We make control gear for large model aircraft and sell it through dealers.
Builders want a rudder servo with a round output arm, a 50 mm pulley, that pulls steel cables directly.

1. Volume is 1,200 a year. Factory cost should stay under 130 euros, so that dealers can sell at about 320.
2. It must give 6.5 N m at stall and 500 degrees/s unloaded, from an 8.4 V two-cell pack through the standard keyed three-way receiver plug (2.54 mm pitch).
3. It must pull 15 kg on the cable for seconds at a time, and average 1 N m through a 15-minute flight.
4. Two 1 mm cables leave parallel to the case's long sides, 49 mm apart, away from the supply lead. Each needs 20 mm of travel either way at constant leverage, and must stay on the pulley when slack.
5. The output must turn 80 degrees each way, and must be unable to pass 110 degrees if the control fails.
6. Other arms must fit: 25-tooth spline, 5.9 mm across, M3 screw. The pulley must also take M3 ball links at 10, 14 and 18 mm radius.
7. It drops into a 41 x 20.5 mm tray cut-out and mounts on four holes at 49 x 10 mm, with rubber grommets for 4.5 mm holes. There is 33 mm of room below the tray's top face and 30 mm above it. Everything that turns must stay within 30 mm of the output axis.
8. The mounting screws must be reachable from above with the pulley on and the cables rigged.
9. Mass is at most 120 g complete.
10. Free play at the pulley is at most 1 degree.
11. It must survive rain, dust, petrol, exhaust oil and engine vibration.

---

**What the cable asks of the output**

A 1 mm cable in a groove 1 mm deep runs at 24.5 mm radius. A pull of 15 kg (147 N) is then 3.6 N m; I rate the working torque at 3.7. A stall of 6.57 N m pulls about 270 N.

The cable hangs above the case, so the output shaft is bent as well as twisted. That load sizes the bearings.

**Ratio: a narrow window**

The cut-out fixes a 40 x 20 mm case. A 17 mm brushless motor in a 17.02 mm bore leaves 1.5 mm of wall at the sides, and 0.8 mm behind the cooling grooves. The motor gives 3,650 rpm/V and 30 mN m stalled.

- Speed: (8.4 V - 1 A x 0.73 ohm) x 3,650 = 28,000 rpm. For 500 degrees/s (83.3 rpm) the ratio may be at most 336.
- Torque: 6.57 / (0.030 x 0.72) = 304 at least, taking 72% efficiency.

I choose 332:1. The current limit is trimmed to 27.5 mN m.

**Fitting 332:1 into 20 mm**

| Option | Result |
|---|---|
| Three stages, the last 3:1 | The other two need 10.5:1 each: 95 teeth, 29 mm across at module 0.3. Too wide |
| Four stages, each gear on its own axis in line | Motor axis 35.8 mm from the output; the case allows about 20 |
| Four stages, first and third gears on one middle axis | Motor axis at 18.15 mm. Chosen |

The stages are 8:41, 9:50, 9:35 and 9:27, with modules 0.3, 0.3, 0.4 and 0.6. Teeth have a 25 degree pressure angle and shifted profiles, because pinions this small would otherwise be undercut. The second wheel is a cup over a fixed post, which leaves room for the motor pinion beneath. The third wheel is 14.4 mm across; its 14.8 mm room leaves 0.6 mm of wall to the middle bolts.

The last mesh carries 6.57 / 0.0081 = 811 N at stall. Flank pressure there is about 2,750 MPa, so the last three wheels and all pinions are hardened 420 stainless. Life at full torque is still finite, and has to be calculated.

**Bearings inside the gear**

The lower output bearing sits inside the hollow output gear, on a boss of the deck; the upper one is in the top case, 11.7 mm higher. Both are stock 6.35 x 12.7 x 3.175 mm bearings with a static rating of 440 N. At 3.7 N m the mesh pushes with 457 N tangentially and 213 N apart, and the cable pulls 151 N at 9 mm above the upper bearing. The lower bearing sees 390 N with the other cable slack. The gear's hub must stay within the tooth roots so that the hob can pass, which leaves only 0.8 mm of wall round the bearing, so a larger one does not fit.

Pinion journals run in bronze inserts. Between the first and third gears a bronze bridge carries one journal of each.

**Case, heat and cost**

| Option | Result |
|---|---|
| Moulded plastic | Poor path for motor heat; gear seats carry hundreds of newtons |
| Die-cast | Three dies to pay off over 1,200 a year, and every seat still needs boring |
| Milled aluminium | No dies, seats cut in the same set-ups as the rooms. Chosen for the cost aim |

At 1 N m the motor takes 1.6 A and loses 1.6² x 0.73 = 1.9 W. Over about 0.0063 m² of case at 10 W/m²K that is a 30 K rise. Four grooves round the centre case add about a quarter to its wall area. At 3.7 N m the loss is 26 W, which is why that rating is for seconds. The firmware must lower the current limit as the winding and board heat.

**Keeping the cable on, and the screws in reach**

The pulley is 3 mm thick, with windows that save mass. Two of them stand almost over the lead-end mounting screws. With the pulley turned 4 degrees, a gap of 4.9 mm between spokes lets a driver through. The other two screws lie outside the pulley.

Opposite an open sector, the cables run into a relief with two M3 threads for the builder's clamp screw. Two guards hook down past the groove to hold a slack cable. The rim and guards let the cable leave at full radius up to about 52 degrees each way: 22 mm of travel. The groove reaches 0.9 + 1.2 = 2.1 mm below the pulley's top face, so the guards' recess is 2.2 mm deep, which leaves their lip 0.8 mm thick. With a 2 mm recess, a cable that lies lowest in its groove would brush a guard's step from 46 degrees, or 19.8 mm of travel.

**Position and end stops**

A potentiometer under the deck reads the output directly, so it knows its position at switch-on, and it is a cheap stock part. Its 220 degrees cover the 190 between stops. A moulded sleeve takes the play out of its coupling. A lug on the output gear meets walls in the top case at 95 degrees; the controller stops at 90.

**Pieces**

| Piece | Material | Process |
|---|---|---|
| Three case sections, guards | 6061-T6 | milled, polished |
| Pulley | 7075-T6, for its spline and threads | milled, broached |
| Screw seat | 7075-T6 | turned |
| Output gear, second and third wheels, pinions | 420 stainless | turned, hobbed, hardened; the wheels and motor pinion broached, the output spline milled |
| First wheel | 303 stainless | turned, broached, hobbed |
| Inserts; bridge | phosphor bronze | turned; milled |
| Sensor sleeve | TPU | injection moulded |
| Lead grommet | NBR | press moulded |
| Gap pad; label | silicone; PET | die-cut |
| Control board | FR4 | etched, reflowed |

Milling needs internal corner radii and rooms open to one face, so the case splits at 3 and 25 mm height. Wheels are broached to take their pinions' topped ends, so these three pinions stay solid.

Motor, bearings, potentiometer, screws, O-rings and plug are bought.

**Wires and seals**

The flat three-core lead leaves low at the output end through a grommet. Three thin wires join the potentiometer to the board, with a loop for service; the motor's pins solder straight into it. No wire crosses the joint. Thirteen nitrile O-rings seal two case joints, the shaft and ten bolts; nitrile suits petrol and oil.

**Assembly and service**

1. Press the post insert into the centre case. Fit the motor with its pinion from below, then the deck insert down onto the motor's face.
2. Fit potentiometer, grommet, lead and board.
3. Drop in first gear, second gear, bridge, output gear and third gear. The third wheel overlaps the output gear, so it goes last.
4. Close the top, then the bottom. Fit pulley and guards.

Screws get thread-locker against vibration. With the pulley off, six bolts open the gear train; changing the motor means opening both ends, as its screws lie under the gears, and unsoldering its pins.

**Check against the brief**

| Need | Verdict |
|---|---|
| 1 Cost | Not costed; quotes for 1,200 a year must show it under 130 euros. Milled case, stock bearings and potentiometer serve it |
| 2 Torque, speed | 6.57 N m and 506 degrees/s calculated, 1% over the need with 72% efficiency assumed. Not shown: a warm winding and the lead's voltage drop must be added, then tested. The plug bears about 3 A continuously, stall current only for moments |
| 3 Pull, duty | Bearings 390 of 440 N with the other cable slack; about 45 N of preload in both cables uses up the rest, so the buyer must be asked what builders set. Heat to be tested |
| 4 Cable | Spacing met: 2 x 24.5 = 49 mm, opposite the lead. Travel met: 22 mm each way, also with the cable lowest in its groove, where it clears the guards' step by 2.2 - 2.1 = 0.1 mm, which the tolerances of both depths must leave. Holding a slack cable is to be tested, as the guards cover the groove at two places only |
| 5 Travel | Angles met: 90 degrees driven, stops at 95. Holding there isn't shown: the wall dents at full torque and must be strengthened. A full-speed run into a stop is to be tested |
| 6 Arms, links | Met: 25 teeth, 5.9 mm, M3; four rows with M3 at 10, 14 and 18 mm stay free beside the guards |
| 7 Room | Met: case 40 x 20 mm, 4.5 mm holes at 49 x 10; 29 of 33 mm below, 25.5 of 30 above, 26.6 of 30 radius. It tips in lead end first, as the grommet stands out 2.4 mm |
| 8 Screws | Met with a driver under 4.9 mm, the pulley turned 4 degrees to either side |
| 9 Mass | 97 g estimated; to be weighed |
| 10 Play | Teeth alone 0.32 degrees; about 0.7 with journals, estimated, to be tested. The pulley's spline adds 0.4, a miss at 1.1, unless its screw clamps it; work that out or fit it closer |
| 11 Weather, vibration | To be tested; the board is uncoated and relies on the seals |

Weak spots still open:

- A stall puts about 690 N on the lower bearing, over its static rating. It needs a stronger bearing, and a hub redrawn to hold it.
- Tooth roots in the last two stages reach an estimated 1,050 MPa at stall, still to be tested and checked for fatigue.
- The third pinion's lower journal presses its bronze with about 145 MPa at stall, and the bridge presses the flat end of its pocket with about 200 MPa. Wear at both needs a sum, or longer faces.
- Driven into a stop at full torque, the lug presses the aluminium wall with about 320 MPa (956 N on 3 mm²), enough to dent it; it needs a larger face or a steel insert.

design.py (build123d, millimetres) builds the pieces and their assembly, and ends with product, the parts list, where each made piece names the folder of its shop programs. Its other words: bodies: what moves as one, the first standing still; joins: how the copies of a body hold; joints: a tree, each at 0 in the pose drawn; stops: copies that meet at the end of a range; couples: gears, screws, belts and cables; cables: drawn only; order: each copy with the way it comes from, and how far; show: about six seconds of the product at work; stands: false if it is held, hung or bolted down; mounted: what a wall, door or bench holds; yearly: how many are made in a year; spec: the ratings, loads, sizes and flows of such a product; drives: what moves each axis; tools: tool points with their payload; tolerances: datums, sizes and fits that matter, by piece. Part 1 of 2:

FILE: design.py
"""Standard-size brushless servo, 6.5 N m at 8.4 V, with a 50 mm pull-pull pulley.

The output axis is Z. The case runs along +X and the lead leaves toward -X. Heights named _Z count from the base.
"""

import math

from build123d import *


# Case, outside
CASE_L, CASE_W, CASE_CORNER = 40, 20, 1.1
CASE_X = 9.75  # middle of the case
LEAD_END_X = CASE_X - CASE_L / 2
LOWER_SEAM_Z, UPPER_SEAM_Z, TOP_Z = 3, 25, 40
BASE_CHAMFER, SEAM_CHAMFER, TOP_CHAMFER = 0.5, 0.15, 0.7
EDGE_BREAK, LEAD_IN = 0.2, 0.3
FIN_GROOVES, FIN_Z, FIN_PITCH, FIN_GAP, FIN_DEPTH = 4, 9.5, 3, 2, 0.7
EAR_SPAN, EAR_Z, EAR_T, EAR_R = 54, 29, 2.5, 2.5
MOUNT_L, MOUNT_W, MOUNT_D, MOUNT_SLOT = 49, 10, 4.5, 2.4  # standard servo mount, for rubber grommets and a tray cut-out of 41 x 20.5
BOSS_D, BOSS_Z, BOSS_BLEND = 13.6, 42.5, 1
LABEL_X, LABEL_L, LABEL_W, LABEL_R, LABEL_T = 16.8, 11.2, 15.6, 1, 0.2
LABEL_MARGIN = 0.15

# Case bolts, M1.6, each over an O-ring, tightened to 0.12 N m
BOLT_D, BOLT_HEAD_D, BOLT_HEAD_H, BOLT_CLEAR, BOLT_COUNTERBORE = 1.6, 3, 1.6, 1.8, 3.3
BOLT_INSET, MID_BOLT_X = 2.3, 6.3
BOLT_Y = CASE_W / 2 - BOLT_INSET
CORNER_BOLTS = [(CASE_X + i * (CASE_L / 2 - BOLT_INSET), j * BOLT_Y) for i in (-1, 1) for j in (-1, 1)]
MID_BOLTS = [(MID_BOLT_X, j * BOLT_Y) for j in (-1, 1)]
RECESS_Z, RECESS_R, NOTCH_W = 38, 2.1, 3.6
CORNER_HEAD_Z = RECESS_Z - BOLT_HEAD_H
COVER_HEAD_Z = 1.7
TOP_BOLT_L, COVER_BOLT_L, SHORT_SCREW_L, MOTOR_SCREW_L = 16, 6, 4, 3
TOP_THREAD_Z, COVER_THREAD_Z = 19.8, 8.3  # ends of the tapped holes
BOLT_SEAL_CORD, BOLT_SEAL_SEAT_D, BOLT_SEAL_SEAT_H = 0.3, 2.4, 0.23  # squeezed 23%; the head bears on the ledge round it

# Joints between the sections: a spigot in a skirt, with an O-ring on a step of the spigot
SKIRT_T, SPIGOT_H, SPIGOT_PLAY = 0.5, 0.8, 0.03
SEAL_CORD, SEAL_INSET, SEAL_GAP = 0.5, 1.1, 0.4
DECK_Z, FLOOR_Z = UPPER_SEAM_Z + SPIGOT_H, LOWER_SEAM_Z + SPIGOT_H

# Gear train: module, pinion teeth, wheel teeth, pinion's shift, wheel's shift; 332 to 1 in all
STAGE_1 = (0.3, 8, 41, 0.45, -0.45)  # 0.3 is the finest hob
STAGE_2 = (0.3, 9, 50, 0.5, -0.66)  # shifted further, to the centres of stage 3
STAGE_3 = (0.4, 9, 35, 0.5, -0.5)
STAGE_4 = (0.6, 9, 27, 0.3, -0.3)
PRESSURE_ANGLE, BACKLASH = 25, 0.012  # each tooth is so much thinner
FIRST_WHEEL_BACKLASH = 0.04  # more, as the motor's bore and the first gear's seat are cut from opposite sides of the case
HARD_WHEEL_BACKLASH = 0.03  # more on the second and third wheels too, which are hardened unground and then pressed on their pinions
PINION_ADDENDUM, STUB_ADDENDUM = 0.85, 0.1  # modules; the stub is the topped end that is pressed into the wheel
FILLET_H, FILLET_W = 0.45, 0.3  # of the teeth's roots, in modules
MIDDLE_X = STAGE_4[0] * (STAGE_4[1] + STAGE_4[2]) / 2
MOTOR_X = MIDDLE_X + STAGE_1[0] * (STAGE_1[1] + STAGE_1[2]) / 2
POST_X = MIDDLE_X + STAGE_3[0] * (STAGE_3[1] + STAGE_3[2]) / 2
PRESS, RUN_PLAY, END_PLAY, FACE_GAP = 0.02, 0.05, 0.1, 0.2
STUB_PRESS, STUB_FLANK_PLAY = 0.012, 0.012  # a major-diameter spline fit: the ground tips centre the wheel, the flanks drive it
WHEEL_1_Z, WHEEL_1_T, WHEEL_2_T, OUTPUT_Z, OUTPUT_T, WHEEL_3_T = 23.1, 1.2, 1.5, 28.9, 5, 3
WHEEL_2_Z, WHEEL_3_Z = WHEEL_1_Z + WHEEL_1_T + FACE_GAP, OUTPUT_Z + OUTPUT_T + FACE_GAP
GEARS_TOP_Z = WHEEL_3_Z + WHEEL_3_T
CUP_D, CUP_BORE, CUP_ROOF_Z, CUP_TOP_Z = 8.5, 6.5, 27.6, 30.3
MOTOR_PINION_Z, MOTOR_PINION_L = 22.3, 2.2

# Each pinion is cut on its shaft, whose ground journals run in bronze
JOURNAL_D, THIRD_JOURNAL_D, JOURNAL_PLAY, SMALL_LEAD_IN = 2, 3, 0.02, 0.1  # the inserts' press takes 0.008 of the play
MIDDLE_INSERT_D, POST_INSERT_D, INSERT_L, DECK_INSERT_L, INSERT_PRESS = 4.5, 3, 2, 1.2, 0.02
SEAT_STEP, NOSE_L, NOSE_PLAY = 0.2, 0.5, 0.04  # the reamer stops short of a blind seat's floor, where the insert's nose pilots

# Bridge: it bears the first gear's upper journal and the third gear's lower one. Its feet sit in the deck, under the top case
BRIDGE_W, BRIDGE_L, BRIDGE_R, BRIDGE_PLAY = 5.6, 16.4, 1.2, 0.03
BRIDGE_BAND = 0.012  # plus or minus, on each face of its feet and of their pockets
BRIDGE_ARCH_L, BRIDGE_BACK_D, BRIDGE_BOSS_D = 10.4, 14.4, 3.8
BRIDGE_FOOT_Z, BRIDGE_ARCH_Z, BRIDGE_STEP_Z, BRIDGE_TOP_Z = 24.6, WHEEL_2_Z + WHEEL_2_T + FACE_GAP, 27.1, 28.6

# Gear deck and the rooms of the centre case
WELL_D, WELL_Z = 13, WHEEL_1_Z - FACE_GAP  # room of the first wheel
HUB_ROOM_D, END_ROOM_D, SUNK_Z = 14.9, 15.6, WHEEL_2_Z - FACE_GAP  # rooms of the output gear's hub and the second wheel
POST_D, POST_Z = 6, CUP_ROOF_Z - FACE_GAP
PINION_ROOM_D, PINION_ROOM_Z = 3.6, 24.8
PEDESTAL_D, POT_SHAFT_HOLE = 7.6, 3.3
BAY_L, BAY_W, BAY_END_R, BAY_R, BAY_Z = 17.2, 16.8, 5.5, 3.2, 17.5
POT_ROOM_D, POT_Z = 16.6, 21
COVER_FLOOR, COVER_WALL, COVER_CORNER, COVER_R = 0.6, 1.6, 4.5, 2.2

# Rooms of the top case
OUTPUT_ROOM_D, OUTPUT_ROOM_Z, BEARING_WAY_D = 17.4, 34.2, 12.9
TOP_INSERT_Z = GEARS_TOP_Z + END_PLAY
GEAR_ROOM_W, GEAR_ROOM_Z = 14.8, TOP_INSERT_Z + FACE_GAP
SHAFT_SEAL_CORD, SHAFT_SEAL_D, SHAFT_SEAL_Z, SHAFT_HOLE = 1, 7.6, 41.9, 6.5
TRAVEL = 95  # each way from neutral to the stops; the controller goes to 90
STOP_LUG_W, STOP_LUG_D, STOP_LUG_Z, STOP_LUG_BLEND = 2.4, 15, 37, 2.2  # the lug stands on the output gear, toward -X
STOP_ROOM_D, STOP_ROOM_R = 17.2, 1.3

# Output gear on two R188 bearings: the outer rings are pressed in, the inner rings slide on
BEARING_BORE, BEARING_D, BEARING_W, BEARING_FIT, BEARING_SLIP = 6.35, 12.7, 3.175, 0.01, 0.005
LOWER_BEARING_Z, UPPER_BEARING_Z = 25.7, GEAR_ROOM_Z
BEARING_BOSS_Z = LOWER_BEARING_Z + BEARING_W - END_PLAY
OUTPUT_HUB_D, SHOULDER_D, SHOULDER_R, SHOULDER_Z = 14.3, 6.9, 0.2, UPPER_BEARING_Z - END_PLAY
RELIEF_D, RELIEF_R, RELIEF_Z = 11, 0.5, 30.8  # clears the inner rings
POT_SLOT_L, POT_SLOT_W, POT_SLOT_Z = 5.4, 3, 33.2
SLEEVE_H, SLEEVE_WALL, SLEEVE_PRESS = 2.3, 0.9, 0.1  # squeezed between the slot and the sensor's flats, so that they have no backlash
SPLINE_TEETH, SPLINE_D, SPLINE_ROOT_D, SPLINE_PLAY = 25, 5.9, 5.3, 0.01  # 25T servo spline, grooves of 90 degrees
SEAL_LAND_D, SEAL_LAND_Z, JOURNAL_Z = 6, 40.7, 42.2
SPLINE_Z, SHAFT_TOP_Z, SHAFT_THREAD_Z = 42.8, 47.2, 41.6  # no hob is fine enough for the spline, so it is milled on an indexer

# Pulley
M3, M3_CLEAR, M3_MOUTH = 3, 3.2, 3.6
PULLEY_SCREW_L, GUARD_SCREW_L = 6, 5
PULLEY_D, PULLEY_T, PULLEY_TOP_Z, RIM_CHAMFER = 50, 3, 49.5, 0.3
PULLEY_Z = PULLEY_TOP_Z - PULLEY_T
GROOVE_W, GROOVE_DEPTH = 1.2, 1
GROOVE_Z = PULLEY_Z + (PULLEY_T - GROOVE_W) / 2
ROW_STEP, ROW_RADII, SPOKE_W = 45, (10, 14, 18), 7
ROW_ANGLES = [ROW_STEP * k for k in range(1, 8)]
ANCHOR_ANGLE, ANCHOR_RADII, ANCHOR_W = 180, (18, 22), 6.2
ANCHOR_PAD_W, ANCHOR_PAD_T, ANCHOR_PAD_ANGLE = 5, 1.8, 13  # gives the anchor holes their length of thread
WINDOW_OUTER_R, WINDOW_R = 21, 1.5
WINDOW_ANGLES = [a + ROW_STEP / 2 for a in ROW_ANGLES[:-1]]
THROAT_X, THROAT_R = 7, 1.6
COLLAR_D, COLLAR_H, COLLAR_BORE, COLLAR_FILLET = 8.4, 1, 6.8, 0.5
HUB_D, HUB_Z, SPLINE_PILOT_D = 9.5, 42.9, 5.4
SEAT_T = 1.2
ROW_HOLES = [(r, a) for a in ROW_ANGLES for r in (ROW_RADII[:1] if a == ANCHOR_ANGLE else ROW_RADII)]

# Cable guards
GUARD_ANGLES = (ANCHOR_ANGLE - ROW_STEP, ANCHOR_ANGLE + ROW_STEP)
GUARD_W, GUARD_T, GUARD_INNER_X, GUARD_OUTER_R, GUARD_CORNER = 6.5, 2, 5, 26.6, 2
GUARD_LIP_R, GUARD_NOTCH_R, GUARD_NOTCH_H = 25.1, 25.8, 2.2
GUARD_RADII = (ROW_RADII[0], ROW_RADII[-1])

# Motor and position sensor
MOTOR_D, MOTOR_L, MOTOR_TOP_Z, ROTOR_D, MOTOR_CAP_D, MOTOR_CAP_L = 17, 18.5, 21.9, 8, 16, 0.6
MOTOR_PLAY, MOTOR_LEAD_ANGLE = 0.02, 30  # the can slides in on heat compound and is turned until its screws enter
MOTOR_SHAFT_D, MOTOR_FLAT_X, MOTOR_PINION_PRESS = 1.2, 0.5, 0.004  # a light press: the flat carries the torque
MOTOR_SCREW_Y, MOTOR_SCREW_Z, MOTOR_THREAD_L = 5.5, SUNK_Z - BOLT_HEAD_H, 3
MOTOR_SCREWS = [(MOTOR_X, j * MOTOR_SCREW_Y) for j in (-1, 1)]
PHASE_PINS = [(1.5, 4.2 * k) for k in (-1, 0, 1)]  # from the motor's axis
HALL_PINS = [(1.27 * k, 6.9 * j) for j in (-1, 1) for k in (-1, 0, 1)]  # three Hall sensors; the winding's thermistor, supply and ground
PHASE_PIN_D, HALL_PIN_D, MOTOR_PIN_L = 1, 0.45, 1.8
POT_D, POT_H, POT_FLANGE_T, POT_PILOT_D, POT_PILOT_H = 9.6, 5.5, 1, 5, 1
POT_SHAFT_D, POT_FLAT, POT_SCREW_Y = 3, 1.5, 6.5
POT_SCREWS = [(0, j * POT_SCREW_Y) for j in (-1, 1)]
POT_LUGS, POT_LUG_L = [(4, 1.6 * k) for k in (-1, 0, 1)], 2

# Control board and lead
BOARD_Z, BOARD_T, BOARD_GAP = 2.2, 0.8, 0.3
BOARD_TOP_Z = BOARD_Z + BOARD_T
GAP_PAD_T = 1  # soft: it insulates the cover's floor, and the switches squeeze it by 0.2 and shed their heat through it
DRIVERS, DRIVER_ROOM_D = [(4.7, -4.3), (9.4, 0), (4.7, 4.3)], 4.5  # the gate drivers stand in windows of the pad
BOARD_SCREWS, BOARD_BOSS_D, BOARD_THREAD_Z = [(10, j * 6.1) for j in (-1, 1)], 2.6, 6.9
LEAD_PADS = [(-3.6, 2.3 * k) for k in (-1, 0, 1)]  # pulse, supply, ground
POT_PADS = [(4.8, 1.6 * k) for k in (-1, 0, 1)]
POWER_HOLE, SIGNAL_HOLE = 1.2, 0.65
CORE_D, SENSOR_WIRE_D, LEAD_Z = 1.3, 0.7, 6
PORT_W, PORT_H, PORT_WALL = 5.4, 2.8, -BAY_L / 2 - LEAD_END_X
GROMMET_SQUEEZE, GROMMET_BEAD, GROMMET_BEAD_L = 0.15, 0.45, 0.9
GROMMET_LOBE_D, GROMMET_WEB = 1.2, 0.4  # grips and seals each core, and the webs between them
GROMMET_FLANGE, GROMMET_FLANGE_T, GROMMET_TAIL_L = 0.5, 0.8, 1.6
PLUG_L, PLUG_W, PLUG_T, PLUG_PITCH = 14.5, 7.9, 2.7, 2.54  # JR servo plug
PLUG_AT = (-116, -21, PLUG_T / 2)

ON_PLANE = (Align.CENTER, Align.CENTER, Align.MIN)


def level(z):
    return Plane.XY.offset(z)


def polar(r, angle):
    return r * math.cos(math.radians(angle)), r * math.sin(math.radians(angle))


def rim(part, z):
    """The outer edges of the faces that lie at height z."""
    return [e for f in part.faces().filter_by(Plane.XY) if abs(f.center().Z - z) < 1e-4 for e in f.outer_wire().edges()]


def circles(part, z, d):
    """The round edges of diameter d at height z."""
    return [e for e in part.edges().filter_by(GeomType.CIRCLE) if abs(e.arc_center.Z - z) < 1e-4 and abs(2 * e.radius - d) < 1e-4]


def round_at(places, d, z0, z1, mode=Mode.SUBTRACT):
    """Round holes (or bosses) from z0 up to z1, in the part that is being built."""
    with Locations(*[(x, y, z0) for x, y in places]):
        Cylinder(d / 2, z1 - z0, align=ON_PLANE, mode=mode)


def turned(*points):
    """The half section of a round piece, from (diameter, z) pairs."""
    with BuildSketch(Plane.XZ) as half:
        with BuildLine():
            Polyline(*[(d / 2, z) for d, z in points], close=True)
        make_face()
    return half.sketch


# Teeth


def tip_d(module, teeth, shift, addendum=1):
    return module * (teeth + 2 * shift + 2 * addendum)


def root_d(module, teeth, shift):
    return module * (teeth + 2 * shift - 2.5)


def flank(module, teeth, shift, outside, thinning):
    """One involute flank from the root's fillet to the tip, as (radius, degrees from the tooth's middle)."""
    a = math.radians(PRESSURE_ANGLE)
    base, start = module * teeth * math.cos(a) / 2, root_d(module, teeth, shift) / 2 + FILLET_H * module
    half = (math.pi / 2 + 2 * shift * math.tan(a) - thinning / module) / teeth + math.tan(a) - a
    rolls = [(r, math.sqrt(max((r / base) ** 2 - 1, 0))) for r in (start + (outside / 2 - start) * k / 4 for k in range(5))]
    return [(r, math.degrees(half - t + math.atan(t))) for r, t in rolls]


def toothed(module, teeth, shift, outside, thinning):
    """The outline of a gear, with a tooth on +X."""
    side, pitch, root = flank(module, teeth, shift, outside, thinning), 360 / teeth, root_d(module, teeth, shift) / 2
    (start, waist), (tip, land) = side[0], side[-1]
    spread = math.degrees(FILLET_W * module / root)
    foot = [(root, waist + spread), (root + 0.3 * FILLET_H * module, waist + 0.35 * spread), (start, waist)]
    with BuildSketch() as gear:
        with BuildLine():
            for at in (k * pitch for k in range(teeth)):
                for way in (-1, 1):
                    ThreePointArc(*[polar(r, at + way * w) for r, w in foot])
                    Spline(*[polar(r, at + way * w) for r, w in side])
                ThreePointArc(polar(tip, at - land), polar(tip, at), polar(tip, at + land))
                Line(polar(root, at + waist + spread), polar(root, at + pitch - waist - spread))
        make_face()
    return gear.sketch


def pinion_d(stage):
    return tip_d(stage[0], stage[1], stage[3], PINION_ADDENDUM)


def stub_d(stage):
    return tip_d(stage[0], stage[1], stage[3], STUB_ADDENDUM)


def wheel_d(stage):
    return tip_d(stage[0], stage[2], stage[4])


def wheel_thinning(stage):
    return {STAGE_1: FIRST_WHEEL_BACKLASH, STAGE_2: HARD_WHEEL_BACKLASH, STAGE_3: HARD_WHEEL_BACKLASH}.get(stage, BACKLASH)


def pinion_teeth(stage):
    return toothed(stage[0], stage[1], stage[3], pinion_d(stage), BACKLASH)


def wheel_teeth(stage):
    return toothed(stage[0], stage[2], stage[4], wheel_d(stage), wheel_thinning(stage))


def stub_hole(stage):
    """The hole in a wheel that grips the stub of that stage's pinion: it follows the tips and flanks, and clears the roots."""
    module, teeth, _, shift, _ = stage
    side, pitch = flank(module, teeth, shift, stub_d(stage) - STUB_PRESS, BACKLASH - STUB_FLANK_PLAY), 360 / teeth
    (start, waist), (tip, land), ridge = side[0], side[-1], root_d(module, teeth, shift) / 2 + RUN_PLAY
    with BuildSketch() as hole:
        with BuildLine():
            for at in (k * pitch for k in range(teeth)):
                for way in (-1, 1):
                    Spline(*[polar(r, at + way * w) for r, w in side])
                ThreePointArc(polar(tip, at - land), polar(tip, at), polar(tip, at + land))
                ThreePointArc(polar(start, at + waist), polar(ridge, at + pitch / 2), polar(start, at + pitch - waist))
        make_face()
    return hole.sketch


def spline_hole():
    """The corners of the pulley's spline; its ridges are blunt, and one lies on +X."""
    corners = []
    for k in range(SPLINE_TEETH):
        for rise, way in ((0.3, -1), (0.06, -1), (0.06, 1), (0.3, 1)):
            x, y = SPLINE_ROOT_D / 2 + SPLINE_PLAY + rise, way * rise
            corners.append(polar(math.hypot(x, y), k * 360 / SPLINE_TEETH + math.degrees(math.atan2(y, x))))
    return corners


def motor_shaft_section(d):
    """The corners of a round with its flat toward +X."""
    first = math.degrees(math.acos(2 * MOTOR_FLAT_X / MOTOR_SHAFT_D))
    return [polar(d / 2, first + (360 - 2 * first) * k / 36) for k in range(37)]


# Outlines that the case sections share


def case_outline(inset=0.0):
    with BuildSketch() as s:
        with Locations((CASE_X, 0)):
            Rectangle(CASE_L - 2 * inset, CASE_W - 2 * inset)
        chamfer(s.vertices(), CASE_CORNER - inset * (2 - math.sqrt(2)))
    return s.sketch


def joint_outline(inset):
    """Skirt, spigot and seal step: their corners are round about the bolts."""
    with BuildSketch() as s:
        with Locations((CASE_X, 0)):
            RectangleRounded(CASE_L - 2 * inset, CASE_W - 2 * inset, BOLT_INSET - inset)
    return s.sketch


def cover_room(inset=0.0):
    with BuildSketch() as s:
        with Locations((CASE_X, 0)):
            Rectangle(CASE_L - 2 * (COVER_WALL + inset), CASE_W - 2 * (COVER_WALL + inset))
        chamfer(s.vertices(), COVER_CORNER - inset * (2 - math.sqrt(2)))
        fillet(s.vertices(), COVER_R - inset)
    return s.sketch


def bay_outline():
    with BuildSketch() as s:
        Rectangle(BAY_L, BAY_W)
        fillet(s.vertices().group_by(Axis.X)[0], BAY_END_R)
        fillet(s.vertices().group_by(Axis.X)[-1], BAY_R)
    return s.sketch


def ear_outline():
    with BuildSketch() as s:
        with Locations((CASE_X, 0)):
            RectangleRounded(EAR_SPAN, CASE_W, EAR_R)
            with GridLocations(MOUNT_L, MOUNT_W, 2, 2):
                Circle(MOUNT_D / 2, mode=Mode.SUBTRACT)
            with GridLocations(MOUNT_L + MOUNT_D, MOUNT_W, 2, 2):
                Rectangle(MOUNT_D, MOUNT_SLOT, mode=Mode.SUBTRACT)
    return s.sketch


def bolt_recesses():
    """Open corners and side notches round the six top bolts."""
    with BuildSketch() as s:
        for x, y in CORNER_BOLTS:
            with Locations((x + math.copysign(2 * RECESS_R, x - CASE_X), y + math.copysign(2 * RECESS_R, y))):
                RectangleRounded(6 * RECESS_R, 6 * RECESS_R, RECESS_R)
        for x, y in MID_BOLTS:
            with Locations((x, y + math.copysign(NOTCH_W, y))):
                SlotCenterToCenter(2 * NOTCH_W, NOTCH_W, rotation=90)
    return s.sketch


def gear_room():
    with BuildSketch() as s:
        with Locations(((MIDDLE_X + POST_X) / 2, 0)):
            SlotCenterToCenter(POST_X - MIDDLE_X, GEAR_ROOM_W)
        with Locations((POST_X, 0)):
            Circle(END_ROOM_D / 2)
    return s.sketch


def stop_room():
    """What the lug sweeps; the two straight walls are the stops."""
    with BuildSketch() as s:
        Circle(STOP_ROOM_D / 2)
        apex = STOP_LUG_W / 2 / math.sin(math.radians(TRAVEL))
        x, y = polar(STOP_ROOM_D, 180 - TRAVEL)
        Polygon((apex, 0), (apex + x, -y), (STOP_ROOM_D, -y), (STOP_ROOM_D, y), (apex + x, y), align=None, mode=Mode.SUBTRACT)
        fillet(s.vertices().group_by(Axis.X)[-1], STOP_ROOM_R)
        Circle(BEARING_WAY_D / 2)
    return s.sketch


def bridge_outline(play=0.0):
    with BuildSketch() as s:
        RectangleRounded(BRIDGE_L - play, BRIDGE_W - play, BRIDGE_R)
    return s.sketch


def label_outline(margin=0.0):
    with BuildSketch() as s:
        RectangleRounded(LABEL_L + 2 * margin, LABEL_W + 2 * margin, LABEL_R + margin)
    return s.sketch


# Case


def make_top_case():
    with BuildPart() as p:
        extrude(level(UPPER_SEAM_Z) * case_outline(), TOP_Z - UPPER_SEAM_Z)
        chamfer(rim(p, TOP_Z), TOP_CHAMFER)
        chamfer(rim(p, UPPER_SEAM_Z), SEAM_CHAMFER)
        extrude(level(EAR_Z) * ear_outline(), EAR_T)
        round_at([(0, 0)], BOSS_D, TOP_Z, BOSS_Z, Mode.ADD)
        fillet(circles(p, TOP_Z, BOSS_D), BOSS_BLEND)
        chamfer(rim(p, BOSS_Z), EDGE_BREAK)
        extrude(level(RECESS_Z) * bolt_recesses(), TOP_Z - RECESS_Z, mode=Mode.SUBTRACT)
        extrude(level(TOP_Z - EDGE_BREAK) * bolt_recesses(), EDGE_BREAK, taper=-45, mode=Mode.SUBTRACT)
        extrude(Pos(LABEL_X, 0, TOP_Z - LABEL_T) * label_outline(LABEL_MARGIN), LABEL_T, mode=Mode.SUBTRACT)
        # bolt holes with the seats of their O-rings
        round_at(CORNER_BOLTS, BOLT_COUNTERBORE, CORNER_HEAD_Z, RECESS_Z)
        round_at(CORNER_BOLTS, BOLT_SEAL_SEAT_D, CORNER_HEAD_Z - BOLT_SEAL_SEAT_H, CORNER_HEAD_Z)
        round_at(MID_BOLTS, BOLT_SEAL_SEAT_D, RECESS_Z - BOLT_SEAL_SEAT_H, RECESS_Z)
        round_at(CORNER_BOLTS + MID_BOLTS, BOLT_CLEAR, UPPER_SEAM_Z, RECESS_Z)
        # skirt, gear rooms and the stop lug's way
        extrude(level(UPPER_SEAM_Z) * joint_outline(SKIRT_T), SPIGOT_H, mode=Mode.SUBTRACT)
        round_at([(0, 0)], OUTPUT_ROOM_D, DECK_Z, OUTPUT_ROOM_Z)
        extrude(level(DECK_Z) * gear_room(), GEAR_ROOM_Z - DECK_Z, mode=Mode.SUBTRACT)
        extrude(level(OUTPUT_ROOM_Z) * stop_room(), GEAR_ROOM_Z - OUTPUT_ROOM_Z, mode=Mode.SUBTRACT)
        # seats of the upper bearing, the shaft seal and the inserts
        seat, seat_z = BEARING_D - BEARING_FIT, UPPER_BEARING_Z + BEARING_W
        revolve(turned((0, GEAR_ROOM_Z), (BEARING_WAY_D, GEAR_ROOM_Z), (seat, GEAR_ROOM_Z + (BEARING_WAY_D - seat) / 2), (seat, seat_z), (RELIEF_D, seat_z), (RELIEF_D, seat_z + FACE_GAP),
                       (SHAFT_SEAL_D, seat_z + FACE_GAP), (SHAFT_SEAL_D, SHAFT_SEAL_Z), (SHAFT_HOLE, SHAFT_SEAL_Z), (SHAFT_HOLE, BOSS_Z), (0, BOSS_Z)), Axis.Z, mode=Mode.SUBTRACT)
        for x, d in ((MIDDLE_X, MIDDLE_INSERT_D), (POST_X, POST_INSERT_D)):
            round_at([(x, 0)], d - SEAT_STEP, GEAR_ROOM_Z, TOP_INSERT_Z + INSERT_L)
            round_at([(x, 0)], d, GEAR_ROOM_Z, TOP_INSERT_Z + INSERT_L - NOSE_L)
            chamfer(circles(p, GEAR_ROOM_Z, d), SMALL_LEAD_IN)
    return p.part


def make_centre_case():
    with BuildPart() as p:
        extrude(level(LOWER_SEAM_Z) * case_outline(), UPPER_SEAM_Z - LOWER_SEAM_Z)
        chamfer(rim(p, LOWER_SEAM_Z) + rim(p, UPPER_SEAM_Z), SEAM_CHAMFER)
        for k in range(FIN_GROOVES):
            extrude(level(FIN_Z + k * FIN_PITCH) * (case_outline(-FIN_DEPTH) - case_outline(FIN_DEPTH)), FIN_GAP, mode=Mode.SUBTRACT)
        # spigot with the seal's step above, skirt below
        extrude(level(UPPER_SEAM_Z) * joint_outline(SKIRT_T + SPIGOT_PLAY), SPIGOT_H - SEAL_GAP)
        extrude(level(UPPER_SEAM_Z) * joint_outline(SEAL_INSET), SPIGOT_H)
        extrude(level(LOWER_SEAM_Z) * joint_outline(SKIRT_T), SPIGOT_H, mode=Mode.SUBTRACT)
        # gear deck: sunk round the boss of the lower bearing and the post of the second gear; well of the first wheel, seat of the bridge
        round_at([(0, 0)], HUB_ROOM_D, SUNK_Z, DECK_Z)
        round_at([(POST_X, 0)], END_ROOM_D, SUNK_Z, DECK_Z)
        boss, boss_z = BEARING_BORE - BEARING_SLIP, BEARING_BOSS_Z
        revolve(turned((0, SUNK_Z), (PEDESTAL_D, SUNK_Z), (PEDESTAL_D, LOWER_BEARING_Z), (boss, LOWER_BEARING_Z), (boss, boss_z - LEAD_IN), (boss - 2 * LEAD_IN, boss_z), (0, boss_z)), Axis.Z)
        round_at([(POST_X, 0)], POST_D, SUNK_Z, POST_Z, Mode.ADD)
        round_at([(MIDDLE_X, 0)], WELL_D, WELL_Z, POST_Z)
        extrude(Pos(MIDDLE_X, 0, BRIDGE_FOOT_Z) * Rot(0, 0, 90) * bridge_outline(), DECK_Z - BRIDGE_FOOT_Z, mode=Mode.SUBTRACT)
        # seats of the inserts; the deck insert stops on the motor's face
        round_at([(MIDDLE_X, 0)], POST_INSERT_D, MOTOR_TOP_Z - FACE_GAP, WELL_Z)
        round_at([(POST_X, 0)], POST_INSERT_D - SEAT_STEP, CUP_ROOF_Z - INSERT_L, POST_Z)
        round_at([(POST_X, 0)], POST_INSERT_D, CUP_ROOF_Z - INSERT_L + NOSE_L, POST_Z)
        chamfer(circles(p, WELL_Z, POST_INSERT_D) + circles(p, POST_Z, POST_INSERT_D), SMALL_LEAD_IN)
        # bosses of the board, motor bore, electronics bay and sensor seat
        round_at(BOARD_SCREWS, BOARD_BOSS_D, BOARD_TOP_Z, FLOOR_Z, Mode.ADD)
        bore, lead_z = MOTOR_D + MOTOR_PLAY, FLOOR_Z + LEAD_IN
        mouth = bore + 2 * (lead_z - BOARD_TOP_Z) * math.tan(math.radians(MOTOR_LEAD_ANGLE))
        revolve(Pos(MOTOR_X, 0) * turned((0, BOARD_TOP_Z), (mouth, BOARD_TOP_Z), (bore, lead_z), (bore, MOTOR_TOP_Z), (0, MOTOR_TOP_Z)), Axis((MOTOR_X, 0, 0), (0, 0, 1)), mode=Mode.SUBTRACT)
        round_at([(MOTOR_X, 0)], PINION_ROOM_D, MOTOR_TOP_Z, PINION_ROOM_Z)
        extrude(level(FLOOR_Z) * bay_outline(), BAY_Z - FLOOR_Z, mode=Mode.SUBTRACT)
        round_at([(0, 0)], POT_ROOM_D, BAY_Z, POT_Z)
        round_at([(0, 0)], POT_PILOT_D, POT_Z, POT_Z + POT_PILOT_H + END_PLAY)
        round_at([(0, 0)], POT_SHAFT_HOLE, POT_Z, boss_z)
        # port of the lead
        with BuildSketch(Plane.YZ.offset(LEAD_END_X)):
            with Locations((0, LEAD_Z)):
                SlotOverall(PORT_W, PORT_H)
        extrude(amount=PORT_WALL + 1, mode=Mode.SUBTRACT)
        # motor screws, and the holes tapped M1.6
        round_at(MOTOR_SCREWS, BOLT_COUNTERBORE, MOTOR_SCREW_Z, SUNK_Z)
        round_at(MOTOR_SCREWS, BOLT_CLEAR, MOTOR_TOP_Z, MOTOR_SCREW_Z)
        round_at(CORNER_BOLTS + MID_BOLTS, BOLT_D, TOP_THREAD_Z, DECK_Z)
        round_at(CORNER_BOLTS, BOLT_D, FLOOR_Z, COVER_THREAD_Z)
        round_at(BOARD_SCREWS, BOLT_D, BOARD_TOP_Z, BOARD_THREAD_Z)
        round_at(POT_SCREWS, BOLT_D, POT_Z, SUNK_Z)
    return p.part


def make_bottom_cover():
    with BuildPart() as p:
        extrude(case_outline(), LOWER_SEAM_Z)
        chamfer(rim(p, 0), BASE_CHAMFER)
        chamfer(rim(p, LOWER_SEAM_Z), SEAM_CHAMFER)
        extrude(level(LOWER_SEAM_Z) * joint_outline(SKIRT_T + SPIGOT_PLAY), SPIGOT_H - SEAL_GAP)
        extrude(level(LOWER_SEAM_Z) * joint_outline(SEAL_INSET), SPIGOT_H)
        extrude(level(COVER_FLOOR) * cover_room(), FLOOR_Z, mode=Mode.SUBTRACT)
        round_at(CORNER_BOLTS, BOLT_COUNTERBORE, 0, COVER_HEAD_Z)
        round_at(CORNER_BOLTS, BOLT_SEAL_SEAT_D, COVER_HEAD_Z, COVER_HEAD_Z + BOLT_SEAL_SEAT_H)
        round_at(CORNER_BOLTS, BOLT_CLEAR, 0, FLOOR_Z)
    return p.part


def make_label():
    with BuildPart() as p:
        extrude(label_outline(), LABEL_T)
    return p.part


def make_gap_pad():
    with BuildPart() as p:
        extrude(cover_room(BOARD_GAP), GAP_PAD_T)
        round_at(DRIVERS, DRIVER_ROOM_D, 0, GAP_PAD_T)
    return p.part


def insert(seat_d, bore, length, nose_l):
    """A bush that goes into its seat with the end at the origin; the other end is the gear's thrust face."""
    d, nose, c = seat_d + INSERT_PRESS, seat_d - SEAT_STEP - NOSE_PLAY, SMALL_LEAD_IN
    with BuildPart() as p:
        revolve(turned((bore, 0), (nose, 0), (nose, nose_l), (d, nose_l + 1.5 * c), (d, length), (bore + 2 * c, length), (bore, length - c)), Axis.Z)
    return p.part


def make_middle_insert():
    return insert(MIDDLE_INSERT_D, THIRD_JOURNAL_D, INSERT_L, NOSE_L)


def make_post_insert():
    return insert(POST_INSERT_D, JOURNAL_D, INSERT_L, NOSE_L)


def make_deck_insert():
    return insert(POST_INSERT_D, JOURNAL_D, DECK_INSERT_L, SMALL_LEAD_IN)


def bridge_back():
    with BuildSketch() as s:
        add(bridge_outline(BRIDGE_PLAY))
        Circle(BRIDGE_BACK_D / 2, mode=Mode.INTERSECT)
    return s.sketch


def make_bridge():
    """The origin is on the axis of its bores. The second wheel passes under the arch."""
    with BuildPart() as p:
        extrude(level(BRIDGE_FOOT_Z) * bridge_outline(BRIDGE_PLAY), DECK_Z - BRIDGE_FOOT_Z)
        chamfer(rim(p, BRIDGE_FOOT_Z), EDGE_BREAK)
        extrude(level(DECK_Z) * bridge_back(), BRIDGE_TOP_Z - DECK_Z)
        round_at([(0, 0)], BRIDGE_BOSS_D, BRIDGE_TOP_Z, OUTPUT_Z, Mode.ADD)
        with Locations((0, 0, BRIDGE_FOOT_Z)):
            Box(BRIDGE_ARCH_L, BRIDGE_W, BRIDGE_ARCH_Z - BRIDGE_FOOT_Z, align=ON_PLANE, mode=Mode.SUBTRACT)
        round_at([(0, 0)], JOURNAL_D, BRIDGE_ARCH_Z, BRIDGE_STEP_Z)
        round_at([(0, 0)], THIRD_JOURNAL_D, BRIDGE_STEP_Z, OUTPUT_Z)
        chamfer(circles(p, BRIDGE_ARCH_Z, JOURNAL_D) + circles(p, OUTPUT_Z, THIRD_JOURNAL_D), SMALL_LEAD_IN)
    return p.part


def grommet_section(z, grow):
    with BuildSketch(level(z)) as s:
        SlotOverall(PORT_W + 2 * grow, PORT_H + 2 * grow)
    return s.sketch


def make_lead_grommet():
    """Z points out of the case, from the outer face of the wall."""
    with BuildPart() as p:
        extrude(grommet_section(-PORT_WALL, GROMMET_SQUEEZE), PORT_WALL)
        loft([grommet_section(-PORT_WALL, GROMMET_BEAD), grommet_section(-PORT_WALL - GROMMET_BEAD_L, -GROMMET_SQUEEZE)])
        extrude(grommet_section(0, GROMMET_FLANGE), GROMMET_FLANGE_T)
        loft([grommet_section(GROMMET_FLANGE_T, GROMMET_SQUEEZE), grommet_section(GROMMET_FLANGE_T + GROMMET_TAIL_L, -GROMMET_SQUEEZE)])
        with BuildSketch():
            with GridLocations(CORE_D, 0, 3, 1):
                Circle(GROMMET_LOBE_D / 2)
            Rectangle(2 * CORE_D, GROMMET_WEB)
        extrude(amount=2 * GROMMET_TAIL_L, both=True, mode=Mode.SUBTRACT)
    return p.part


# Gears


def pinion(stage, length, stub, bore, below, above):
    """Teeth from 0 to length, and a journal beyond each end. The teeth are topped to a stub at the lower end, or, if stub is negative, the upper."""
    end, way = (0, 1) if stub > 0 else (length, -1)
    top, outside, journal, c = stub_d(stage), 2 * pinion_d(stage), bore - JOURNAL_PLAY, SMALL_LEAD_IN
    with BuildPart() as p:
        extrude(pinion_teeth(stage), length)
        revolve(turned((top - 2 * c, end), (top, end + way * 2 * c), (top, end + stub), (outside, end + stub), (outside, end)), Axis.Z, mode=Mode.SUBTRACT)
        round_at([(0, 0)], journal, -below, length + above, Mode.ADD)
        chamfer(rim(p, -below) + rim(p, length + above), c)
    return p.part


CUP_H, CUP_DEPTH = CUP_TOP_Z - WHEEL_2_Z, CUP_ROOF_Z - WHEEL_2_Z
PINION_1 = (STAGE_2, BRIDGE_ARCH_Z - END_PLAY - WHEEL_1_Z, WHEEL_1_T, JOURNAL_D, DECK_INSERT_L - END_PLAY, BRIDGE_STEP_Z - BRIDGE_ARCH_Z)
PINION_2 = (STAGE_3, GEARS_TOP_Z - CUP_ROOF_Z, CUP_H - CUP_DEPTH, JOURNAL_D, INSERT_L - END_PLAY, INSERT_L - END_PLAY)
PINION_3 = (STAGE_4, GEARS_TOP_Z - OUTPUT_Z, -WHEEL_3_T, THIRD_JOURNAL_D, OUTPUT_Z - BRIDGE_STEP_Z - END_PLAY, INSERT_L - END_PLAY)


def make_first_pinion():
    return pinion(*PINION_1)


def make_second_pinion():
    return pinion(*PINION_2)


def make_third_pinion():
    return pinion(*PINION_3)


def make_motor_pinion():
    with BuildPart() as p:
        with BuildSketch():
            add(pinion_teeth(STAGE_1))
            Polygon(*motor_shaft_section(MOTOR_SHAFT_D - MOTOR_PINION_PRESS), align=None, mode=Mode.SUBTRACT)
        extrude(amount=MOTOR_PINION_L)
    return p.part


def flat_wheel(stage, thickness, pinion_stage):
    with BuildPart() as p:
        with BuildSketch():
            add(wheel_teeth(stage))
            add(stub_hole(pinion_stage), mode=Mode.SUBTRACT)
        extrude(amount=thickness)
    return p.part


def make_first_wheel():
    return flat_wheel(STAGE_1, WHEEL_1_T, STAGE_2)


def make_third_wheel():
    return flat_wheel(STAGE_3, WHEEL_3_T, STAGE_4)


def make_second_wheel():
    """A cup that sits over the post, with its teeth at the mouth."""
    with BuildPart() as p:
        extrude(wheel_teeth(STAGE_2), WHEEL_2_T)
        round_at([(0, 0)], CUP_D, 0, CUP_H, Mode.ADD)
        chamfer(rim(p, CUP_H), LEAD_IN)
        round_at([(0, 0)], CUP_BORE, 0, CUP_DEPTH)
        with BuildSketch():
            add(stub_hole(STAGE_3))
        extrude(amount=CUP_H, mode=Mode.SUBTRACT)
    return p.part


def spline_groove():
    """A V along Z that opens toward +X and runs out in a cone."""
    depth = 0.35
    with BuildPart() as p:
        with BuildSketch(level(SPLINE_Z)):
            Polygon((0, 0), (depth, -depth), (depth, depth), align=None)
        extrude(amount=SHAFT_TOP_Z - SPLINE_Z + depth)
        with BuildSketch(level(SPLINE_Z)):
            Polygon((0, 0), (depth, -depth), (depth, 0), align=None)
        revolve(axis=Axis((0, 0, SPLINE_Z), (1, 0, 0)), revolution_arc=180)
    return p.part


def stop_lug():
    """The lug, blended into the shaft's shoulder."""
    with BuildSketch() as s:
        Rectangle(STOP_LUG_D, STOP_LUG_W, align=(Align.MAX, Align.CENTER))
        Circle(SHOULDER_D / 2)
        fillet([v for v in s.vertices() if -SHOULDER_D < v.X < 0 and abs(v.Y) > 1], STOP_LUG_BLEND)
        Circle(STOP_LUG_D / 2, mode=Mode.INTERSECT)
    return s.sketch


def make_output_gear():
    seat, seat_z, gear_top = BEARING_D - BEARING_FIT, LOWER_BEARING_Z + BEARING_W, OUTPUT_Z + OUTPUT_T
    journal = BEARING_BORE - BEARING_SLIP
    with BuildPart() as p:
        extrude(level(OUTPUT_Z) * wheel_teeth(STAGE_4), OUTPUT_T)
        revolve(turned((0, LOWER_BEARING_Z), (OUTPUT_HUB_D, LOWER_BEARING_Z), (OUTPUT_HUB_D, gear_top), (SHOULDER_D, gear_top), (SHOULDER_D, SHOULDER_Z),
                       (journal, SHOULDER_Z), (journal, SEAL_LAND_Z - EDGE_BREAK), (SEAL_LAND_D, SEAL_LAND_Z), (SEAL_LAND_D, JOURNAL_Z), (SPLINE_D, JOURNAL_Z + EDGE_BREAK),
                       (SPLINE_D, SHAFT_TOP_Z - EDGE_BREAK), (SPLINE_D - 2 * EDGE_BREAK, SHAFT_TOP_Z), (0, SHAFT_TOP_Z)), Axis.Z)
        fillet(circles(p, gear_top, SHOULDER_D), SHOULDER_R)
        # one tooth gap runs on through the lug's end
        extrude(level(gear_top) * (stop_lug() & wheel_teeth(STAGE_4)), STOP_LUG_Z - gear_top)
        with PolarLocations(SPLINE_ROOT_D / 2, SPLINE_TEETH):
            add(spline_groove(), mode=Mode.SUBTRACT)
        # seat of the lower bearing, slot of the sensor's shaft, M3 thread
        revolve(turned((0, LOWER_BEARING_Z), (seat + 2 * EDGE_BREAK, LOWER_BEARING_Z), (seat, LOWER_BEARING_Z + EDGE_BREAK), (seat, seat_z), (RELIEF_D, seat_z), (RELIEF_D, RELIEF_Z), (0, RELIEF_Z)), Axis.Z, mode=Mode.SUBTRACT)
        fillet(circles(p, RELIEF_Z, RELIEF_D), RELIEF_R)
        with BuildSketch(level(RELIEF_Z)):
            SlotOverall(POT_SLOT_L, POT_SLOT_W)
        extrude(amount=POT_SLOT_Z - RELIEF_Z, mode=Mode.SUBTRACT)
        round_at([(0, 0)], M3, SHAFT_THREAD_Z, SHAFT_TOP_Z)
    return p.part


def make_sensor_sleeve():
    length, width = POT_SLOT_L + SLEEVE_PRESS, POT_SLOT_W + SLEEVE_PRESS
    with BuildPart() as p:
        with BuildSketch():
            SlotOverall(length, width)
            SlotOverall(length - 2 * SLEEVE_WALL, width - 2 * SLEEVE_WALL, mode=Mode.SUBTRACT)
        extrude(amount=SLEEVE_H)
        chamfer(p.faces().sort_by(Axis.Z)[0].inner_wires()[0].edges() + rim(p, SLEEVE_H), LEAD_IN)
    return p.part


# Pulley


def pulley_outline():
    """The disc less its open sector, whose edges run beside the first and last row of holes."""
    apex = SPOKE_W / 2 / math.sin(math.radians(ROW_STEP))
    with BuildSketch() as sector:
        Polygon((THROAT_X, apex - THROAT_X), (PULLEY_D, apex - PULLEY_D), (PULLEY_D, PULLEY_D - apex), (THROAT_X, THROAT_X - apex), align=None)
        fillet(sector.vertices().group_by(Axis.X)[0], THROAT_R)
    with BuildSketch() as s:
        Circle(PULLEY_D / 2)
        add(sector.sketch, mode=Mode.SUBTRACT)
    return s.sketch


def window_outline():
    """One window, about +X."""
    apex = SPOKE_W / 2 / math.sin(math.radians(ROW_STEP / 2))
    x, y = polar(PULLEY_D, ROW_STEP / 2)
    with BuildSketch() as s:
        Polygon((apex, 0), (apex + x, -y), (apex + x, y), align=None)
        Circle(WINDOW_OUTER_R, mode=Mode.INTERSECT)
        fillet([v for v in s.vertices() if abs(v.Y) > 1 or v.X < apex + 1], WINDOW_R)
    return s.sketch


def anchor_slot(width, outer_r):
    with BuildSketch() as s:
        with Locations(polar((ANCHOR_RADII[0] + outer_r) / 2, ANCHOR_ANGLE)):
            SlotCenterToCenter(outer_r - ANCHOR_RADII[0], width)
    return s.sketch


def make_pulley():
    collar_z = PULLEY_TOP_Z + COLLAR_H
    with BuildPart() as p:
        with BuildSketch(level(PULLEY_Z)):
            add(pulley_outline())
            for angle in WINDOW_ANGLES:
                add(window_outline().rotate(Axis.Z, angle), mode=Mode.SUBTRACT)
        extrude(amount=PULLEY_T)
        chamfer(p.faces().sort_by(Axis.Z)[-1].edges(), EDGE_BREAK)
        # rim with the cable's groove
        rim_d, groove_d = PULLEY_D + 2 * RIM_CHAMFER, PULLEY_D - 2 * GROOVE_DEPTH
        revolve(turned((groove_d, GROOVE_Z), (rim_d, GROOVE_Z), (rim_d, GROOVE_Z + GROOVE_W), (groove_d, GROOVE_Z + GROOVE_W)), Axis.Z, mode=Mode.SUBTRACT)
        revolve(turned((PULLEY_D - 2 * RIM_CHAMFER, PULLEY_TOP_Z), (rim_d, PULLEY_TOP_Z), (rim_d, PULLEY_TOP_Z - 2 * RIM_CHAMFER)), Axis.Z, mode=Mode.SUBTRACT)
        under_edge = turned((PULLEY_D - 2 * EDGE_BREAK, PULLEY_Z), (PULLEY_D + 2 * EDGE_BREAK, PULLEY_Z), (PULLEY_D + 2 * EDGE_BREAK, PULLEY_Z + 2 * EDGE_BREAK))
        revolve(under_edge.rotate(Axis.Z, ANCHOR_ANGLE + ANCHOR_PAD_ANGLE), Axis.Z, 360 - 2 * ANCHOR_PAD_ANGLE, mode=Mode.SUBTRACT)
        # hub and collar
        round_at([(0, 0)], HUB_D, HUB_Z, PULLEY_Z, Mode.ADD)
        round_at([(0, 0)], COLLAR_D, PULLEY_TOP_Z, collar_z, Mode.ADD)
        fillet(circles(p, PULLEY_TOP_Z, COLLAR_D), COLLAR_FILLET)
        round_at([(0, 0)], COLLAR_BORE, SHAFT_TOP_Z, collar_z)
        chamfer(circles(p, collar_z, COLLAR_D) + circles(p, collar_z, COLLAR_BORE) + circles(p, HUB_Z, HUB_D), EDGE_BREAK)
        with BuildSketch(level(HUB_Z)):
            Polygon(*spline_hole(), align=None)
        extrude(amount=SHAFT_TOP_Z - HUB_Z, mode=Mode.SUBTRACT)
        revolve(turned((0, HUB_Z), (SPLINE_PILOT_D + 2 * LEAD_IN, HUB_Z), (SPLINE_PILOT_D, HUB_Z + LEAD_IN), (0, HUB_Z + LEAD_IN)), Axis.Z, mode=Mode.SUBTRACT)
        # cable anchor: a relief down to the groove, over a pad
        extrude(level(PULLEY_Z) * anchor_slot(ANCHOR_PAD_W, ANCHOR_RADII[1]), -ANCHOR_PAD_T)
        extrude(level(GROOVE_Z) * anchor_slot(ANCHOR_W, PULLEY_D / 2 + ANCHOR_W), PULLEY_T, mode=Mode.SUBTRACT)
        # holes tapped M3
        with Locations(*[(*polar(r, a), PULLEY_TOP_Z) for r, a in ROW_HOLES], *[(*polar(r, ANCHOR_ANGLE), GROOVE_Z) for r in ANCHOR_RADII]):
            CounterSinkHole(M3 / 2, M3_MOUTH / 2, 2 * PULLEY_T, 90)
    return p.part


def make_screw_seat():
    d = COLLAR_BORE + 2 * PRESS
    with BuildPart() as p:
        revolve(turned((M3_CLEAR, 0), (d - EDGE_BREAK, 0), (d, EDGE_BREAK), (d, SEAT_T), (M3_CLEAR, SEAT_T)), Axis.Z)
    return p.part


def guard_outline():
    with BuildSketch() as s:
        with Locations((GUARD_INNER_X, 0)):
            Rectangle(PULLEY_D, GUARD_W, align=(Align.MIN, Align.CENTER))
        fillet(s.vertices().group_by(Axis.X)[0], GUARD_CORNER)
        Circle(GUARD_OUTER_R, mode=Mode.INTERSECT)
    return s.sketch


def make_cable_guard():
    """The origin is the pulley's centre, on its top face. The lip hooks down past the groove."""
    with BuildPart() as p:
        extrude(level(-PULLEY_T) * guard_outline(), PULLEY_T + GUARD_T)
        chamfer(rim(p, GUARD_T), EDGE_BREAK)
        round_at([(0, 0)], 2 * GUARD_LIP_R, -PULLEY_T, 0)
        round_at([(0, 0)], 2 * GUARD_NOTCH_R, -GUARD_NOTCH_H, 0)
        round_at([(r, 0) for r in GUARD_RADII], M3_CLEAR, 0, GUARD_T)
    return p.part


# Board


def board_holes():
    motor = lambda pins: [(MOTOR_X + x, y) for x, y in pins]
    return [(BOLT_CLEAR, BOARD_SCREWS), (POWER_HOLE, LEAD_PADS + motor(PHASE_PINS)), (SIGNAL_HOLE, POT_PADS + motor(HALL_PINS))]


def make_control_board():
    with BuildPart() as p:
        extrude(cover_room(BOARD_GAP), BOARD_T)
        for d, places in board_holes():
            round_at(places, d, 0, BOARD_T)
    return p.part


# Bought parts


def make_motor_stator():
    """Can, winding and Hall board as one; the origin is the middle of the front face. The shaft is backed through the rear while the pinion is pressed on."""
    with BuildPart() as p:
        round_at([(0, 0)], MOTOR_D, MOTOR_CAP_L - MOTOR_L, 0, Mode.ADD)
        round_at([(0, 0)], MOTOR_CAP_D, -MOTOR_L, 0, Mode.ADD)
        chamfer(rim(p, 0), LEAD_IN)
        round_at([(0, 0)], ROTOR_D + 0.5, 3 - MOTOR_L, -3)
        round_at([(0, 0)], MOTOR_SHAFT_D + RUN_PLAY, -MOTOR_L, 0)
        round_at([(0, y) for _, y in MOTOR_SCREWS], BOLT_D, -MOTOR_THREAD_L, 0)
        round_at(PHASE_PINS, PHASE_PIN_D, -MOTOR_L - MOTOR_PIN_L, -MOTOR_L, Mode.ADD)
        round_at(HALL_PINS, HALL_PIN_D, -MOTOR_L - MOTOR_PIN_L, -MOTOR_L, Mode.ADD)
    return p.part

def make_motor_rotor():
    with BuildPart() as p:
        round_at([(0, 0)], MOTOR_SHAFT_D, EDGE_BREAK - MOTOR_L, MOTOR_PINION_Z + MOTOR_PINION_L - MOTOR_TOP_Z, Mode.ADD)
        with Locations((MOTOR_FLAT_X, 0, MOTOR_PINION_Z - MOTOR_TOP_Z)):
            Box(MOTOR_SHAFT_D, MOTOR_SHAFT_D, MOTOR_PINION_L, align=(Align.MIN, Align.CENTER, Align.MIN), mode=Mode.SUBTRACT)
        round_at([(0, 0)], ROTOR_D, 3.1 - MOTOR_L, -3.1, Mode.ADD)
    return p.part


def make_potentiometer():
    """The origin is the middle of the face that bears on the deck."""
    with BuildPart() as p:
        round_at([(0, 0)], POT_D, -POT_H, 0, Mode.ADD)
        with BuildSketch():
            SlotCenterToCenter(2 * POT_SCREW_Y, BOLT_HEAD_D + 0.2, rotation=90)
        extrude(amount=-POT_FLANGE_T)
        round_at([(0, 0)], POT_PILOT_D - RUN_PLAY, 0, POT_PILOT_H, Mode.ADD)
        round_at(POT_SCREWS, BOLT_CLEAR, -POT_FLANGE_T, 0)
        round_at([(0, 0)], POT_SHAFT_D + RUN_PLAY, 1 - POT_H, POT_PILOT_H)
        with Locations(*[(x, y, -POT_H - POT_LUG_L) for x, y in POT_LUGS]):
            Box(0.3, 1, POT_LUG_L, align=ON_PLANE)
    return p.part


def make_potentiometer_shaft():
    flat_z, top = RELIEF_Z - END_PLAY - POT_Z, POT_SLOT_Z - 2 * END_PLAY - POT_Z
    with BuildPart() as p:
        round_at([(0, 0)], POT_SHAFT_D, 1 - POT_H, top, Mode.ADD)
        chamfer(rim(p, top), LEAD_IN)
        with Locations(*[(0, j * (POT_FLAT + POT_SHAFT_D) / 2, flat_z) for j in (-1, 1)]):
            Box(POT_SHAFT_D, POT_SHAFT_D, top, align=ON_PLANE, mode=Mode.SUBTRACT)
    return p.part


def make_bearing_inner_ring():
    land = 8.2
    with BuildPart() as p:
        revolve(turned((BEARING_BORE, 0), (land, 0), (land, BEARING_W), (BEARING_BORE, BEARING_W)), Axis.Z)
        chamfer(circles(p, 0, BEARING_BORE) + circles(p, BEARING_W, BEARING_BORE), SMALL_LEAD_IN)
    return p.part


def make_bearing_outer_ring():
    """With the balls and their cage."""
    land, cage, sunk = 11.1, 8.26, 0.5
    with BuildPart() as p:
        revolve(turned((land, 0), (BEARING_D, 0), (BEARING_D, BEARING_W), (land, BEARING_W), (land, BEARING_W - sunk), (cage, BEARING_W - sunk), (cage, sunk), (land, sunk)), Axis.Z)
        chamfer(circles(p, 0, BEARING_D) + circles(p, BEARING_W, BEARING_D), SMALL_LEAD_IN)
    return p.part


def cap_screw(d, length, head_d, key, knurls=0):
    """ISO 4762; the head is as high as the thread is thick."""
    with BuildPart() as p:
        revolve(turned((0, -length), (0.76 * d, -length), (d, 0.12 * d - length), (d, 0), (head_d, 0), (head_d, 0.9 * d), (head_d - 0.2 * d, d), (0, d)), Axis.Z)
        with BuildSketch(level(d)):
            RegularPolygon(key / 2, 6, major_radius=False)
        extrude(amount=-0.55 * d, mode=Mode.SUBTRACT)
        if knurls:
            with BuildSketch():
                with PolarLocations(head_d / 2, knurls):
                    Rectangle(0.16, 0.16, rotation=45)
            extrude(amount=0.7 * d, mode=Mode.SUBTRACT)
    return p.part


def make_top_bolt():
    return cap_screw(BOLT_D, TOP_BOLT_L, BOLT_HEAD_D, 1.5)


def make_cover_bolt():
    return cap_screw(BOLT_D, COVER_BOLT_L, BOLT_HEAD_D, 1.5)


def make_deck_screw():
    return cap_screw(BOLT_D, SHORT_SCREW_L, BOLT_HEAD_D, 1.5)


def make_motor_screw():
    return cap_screw(BOLT_D, MOTOR_SCREW_L, BOLT_HEAD_D, 1.5)


def make_guard_screw():
    return cap_screw(M3, GUARD_SCREW_L, 5.5, 2.5, knurls=36)


def domed_screw(d, length, head_d, head_h, edge_h, flat_d):
    with BuildPart() as p:
        with BuildSketch(Plane.XZ):
            with BuildLine():
                Polyline((flat_d / 2, head_h), (0, head_h), (0, -length), (0.38 * d, -length), (d / 2, 0.12 * d - length), (d / 2, 0), (head_d / 2, 0), (head_d / 2, edge_h))
                RadiusArc((head_d / 2, edge_h), (flat_d / 2, head_h), -0.55 * head_d)
            make_face()
        revolve(axis=Axis.Z)
    return p.part


def make_pulley_screw():
    """ISO 7380 button head."""
    with BuildPart() as p:
        add(domed_screw(M3, PULLEY_SCREW_L, 5.7, 1.65, 0.3, 2.6))
        with BuildSketch(level(0.6)):
            RegularPolygon(1, 6, major_radius=False)
        extrude(amount=2, mode=Mode.SUBTRACT)
    return p.part


def make_board_screw():
    """Low pan head with a cross recess."""
    with BuildPart() as p:
        add(domed_screw(BOLT_D, SHORT_SCREW_L, 2.8, 0.5, 0.3, 2.2))
        with BuildSketch(level(-0.2)):
            Rectangle(1.2, 0.35)
            Rectangle(0.35, 1.2)
        extrude(amount=1, mode=Mode.SUBTRACT)
    return p.part


def o_ring(bore, cord):
    with BuildPart() as p:
        Torus((bore + cord) / 2, cord / 2)
    return p.part


def make_bolt_seal():
    return o_ring(BOLT_D, BOLT_SEAL_CORD)


def make_shaft_seal():
    return o_ring(SEAL_LAND_D, SHAFT_SEAL_CORD)


def make_case_seal():
    """An O-ring as it lies round a spigot."""
    path = joint_outline((SKIRT_T + SEAL_INSET) / 2).face().outer_wire()
    with BuildPart() as p:
        with BuildSketch(Plane(path @ 0, z_dir=path % 0)):
            Circle(SEAL_CORD / 2)
        sweep(path=path)
    return p.part


def make_plug():
    """The lead enters at the origin; two bevelled edges key the housing."""
    with BuildPart() as p:
        Box(PLUG_L, PLUG_W, PLUG_T, align=(Align.MIN, Align.CENTER, Align.CENTER))
        chamfer(p.edges().filter_by(Axis.X).group_by(Axis.Z)[-1], 0.7)
        with Locations(*[(PLUG_L, k * PLUG_PITCH, 0) for k in (-1, 0, 1)]):
            Box(PLUG_L, 1, 1, mode=Mode.SUBTRACT)
        with Locations(*[(0.6 * PLUG_L, k * PLUG_PITCH, -PLUG_T / 2) for k in (-1, 0, 1)]):
            Box(3, 1.6, 0.8, mode=Mode.SUBTRACT)
    return p.part


if __name__ == "__main__":
    over, half_turn = Rot(180, 0, 0), Rot(0, 0, 180)
    post_insert, motor_screw = make_post_insert(), make_motor_screw()
    bolt_seal, case_seal = make_bolt_seal(), make_case_seal()
    inner_ring, outer_ring = make_bearing_inner_ring(), make_bearing_outer_ring()
    top_bolt, cover_bolt, deck_screw, board_screw = make_top_bolt(), make_cover_bolt(), make_deck_screw(), make_board_screw()
    guard, guard_screw = make_cable_guard(), make_guard_screw()
    top_heads = [(x, y, CORNER_HEAD_Z) for x, y in CORNER_BOLTS] + [(x, y, RECESS_Z) for x, y in MID_BOLTS]
    seat_top = TOP_INSERT_Z + INSERT_L
    assembly = Compound(children=[
        Location() * make_centre_case(),  # Centre case-1
        Location() * make_top_case(),  # Top case-1
        Location() * make_bottom_cover(),  # Bottom cover-1
        Pos(LABEL_X, 0, TOP_Z - LABEL_T) * make_label(),  # Label-1
        *[Pos(0, 0, z - SEAL_GAP / 2) * case_seal for z in (DECK_Z, FLOOR_Z)],  # Case seal
        *[Pos(*at) * top_bolt for at in top_heads],  # Top bolt
        *[Pos(x, y, COVER_HEAD_Z) * over * cover_bolt for x, y in CORNER_BOLTS],  # Cover bolt
        *[Pos(x, y, z - BOLT_SEAL_SEAT_H / 2) * bolt_seal for x, y, z in top_heads],  # Bolt seal
        *[Pos(x, y, COVER_HEAD_Z + BOLT_SEAL_SEAT_H / 2) * bolt_seal for x, y in CORNER_BOLTS],  # Bolt seal
        Pos(0, 0, SHAFT_SEAL_Z - SHAFT_SEAL_CORD / 2) * make_shaft_seal(),  # Shaft seal-1
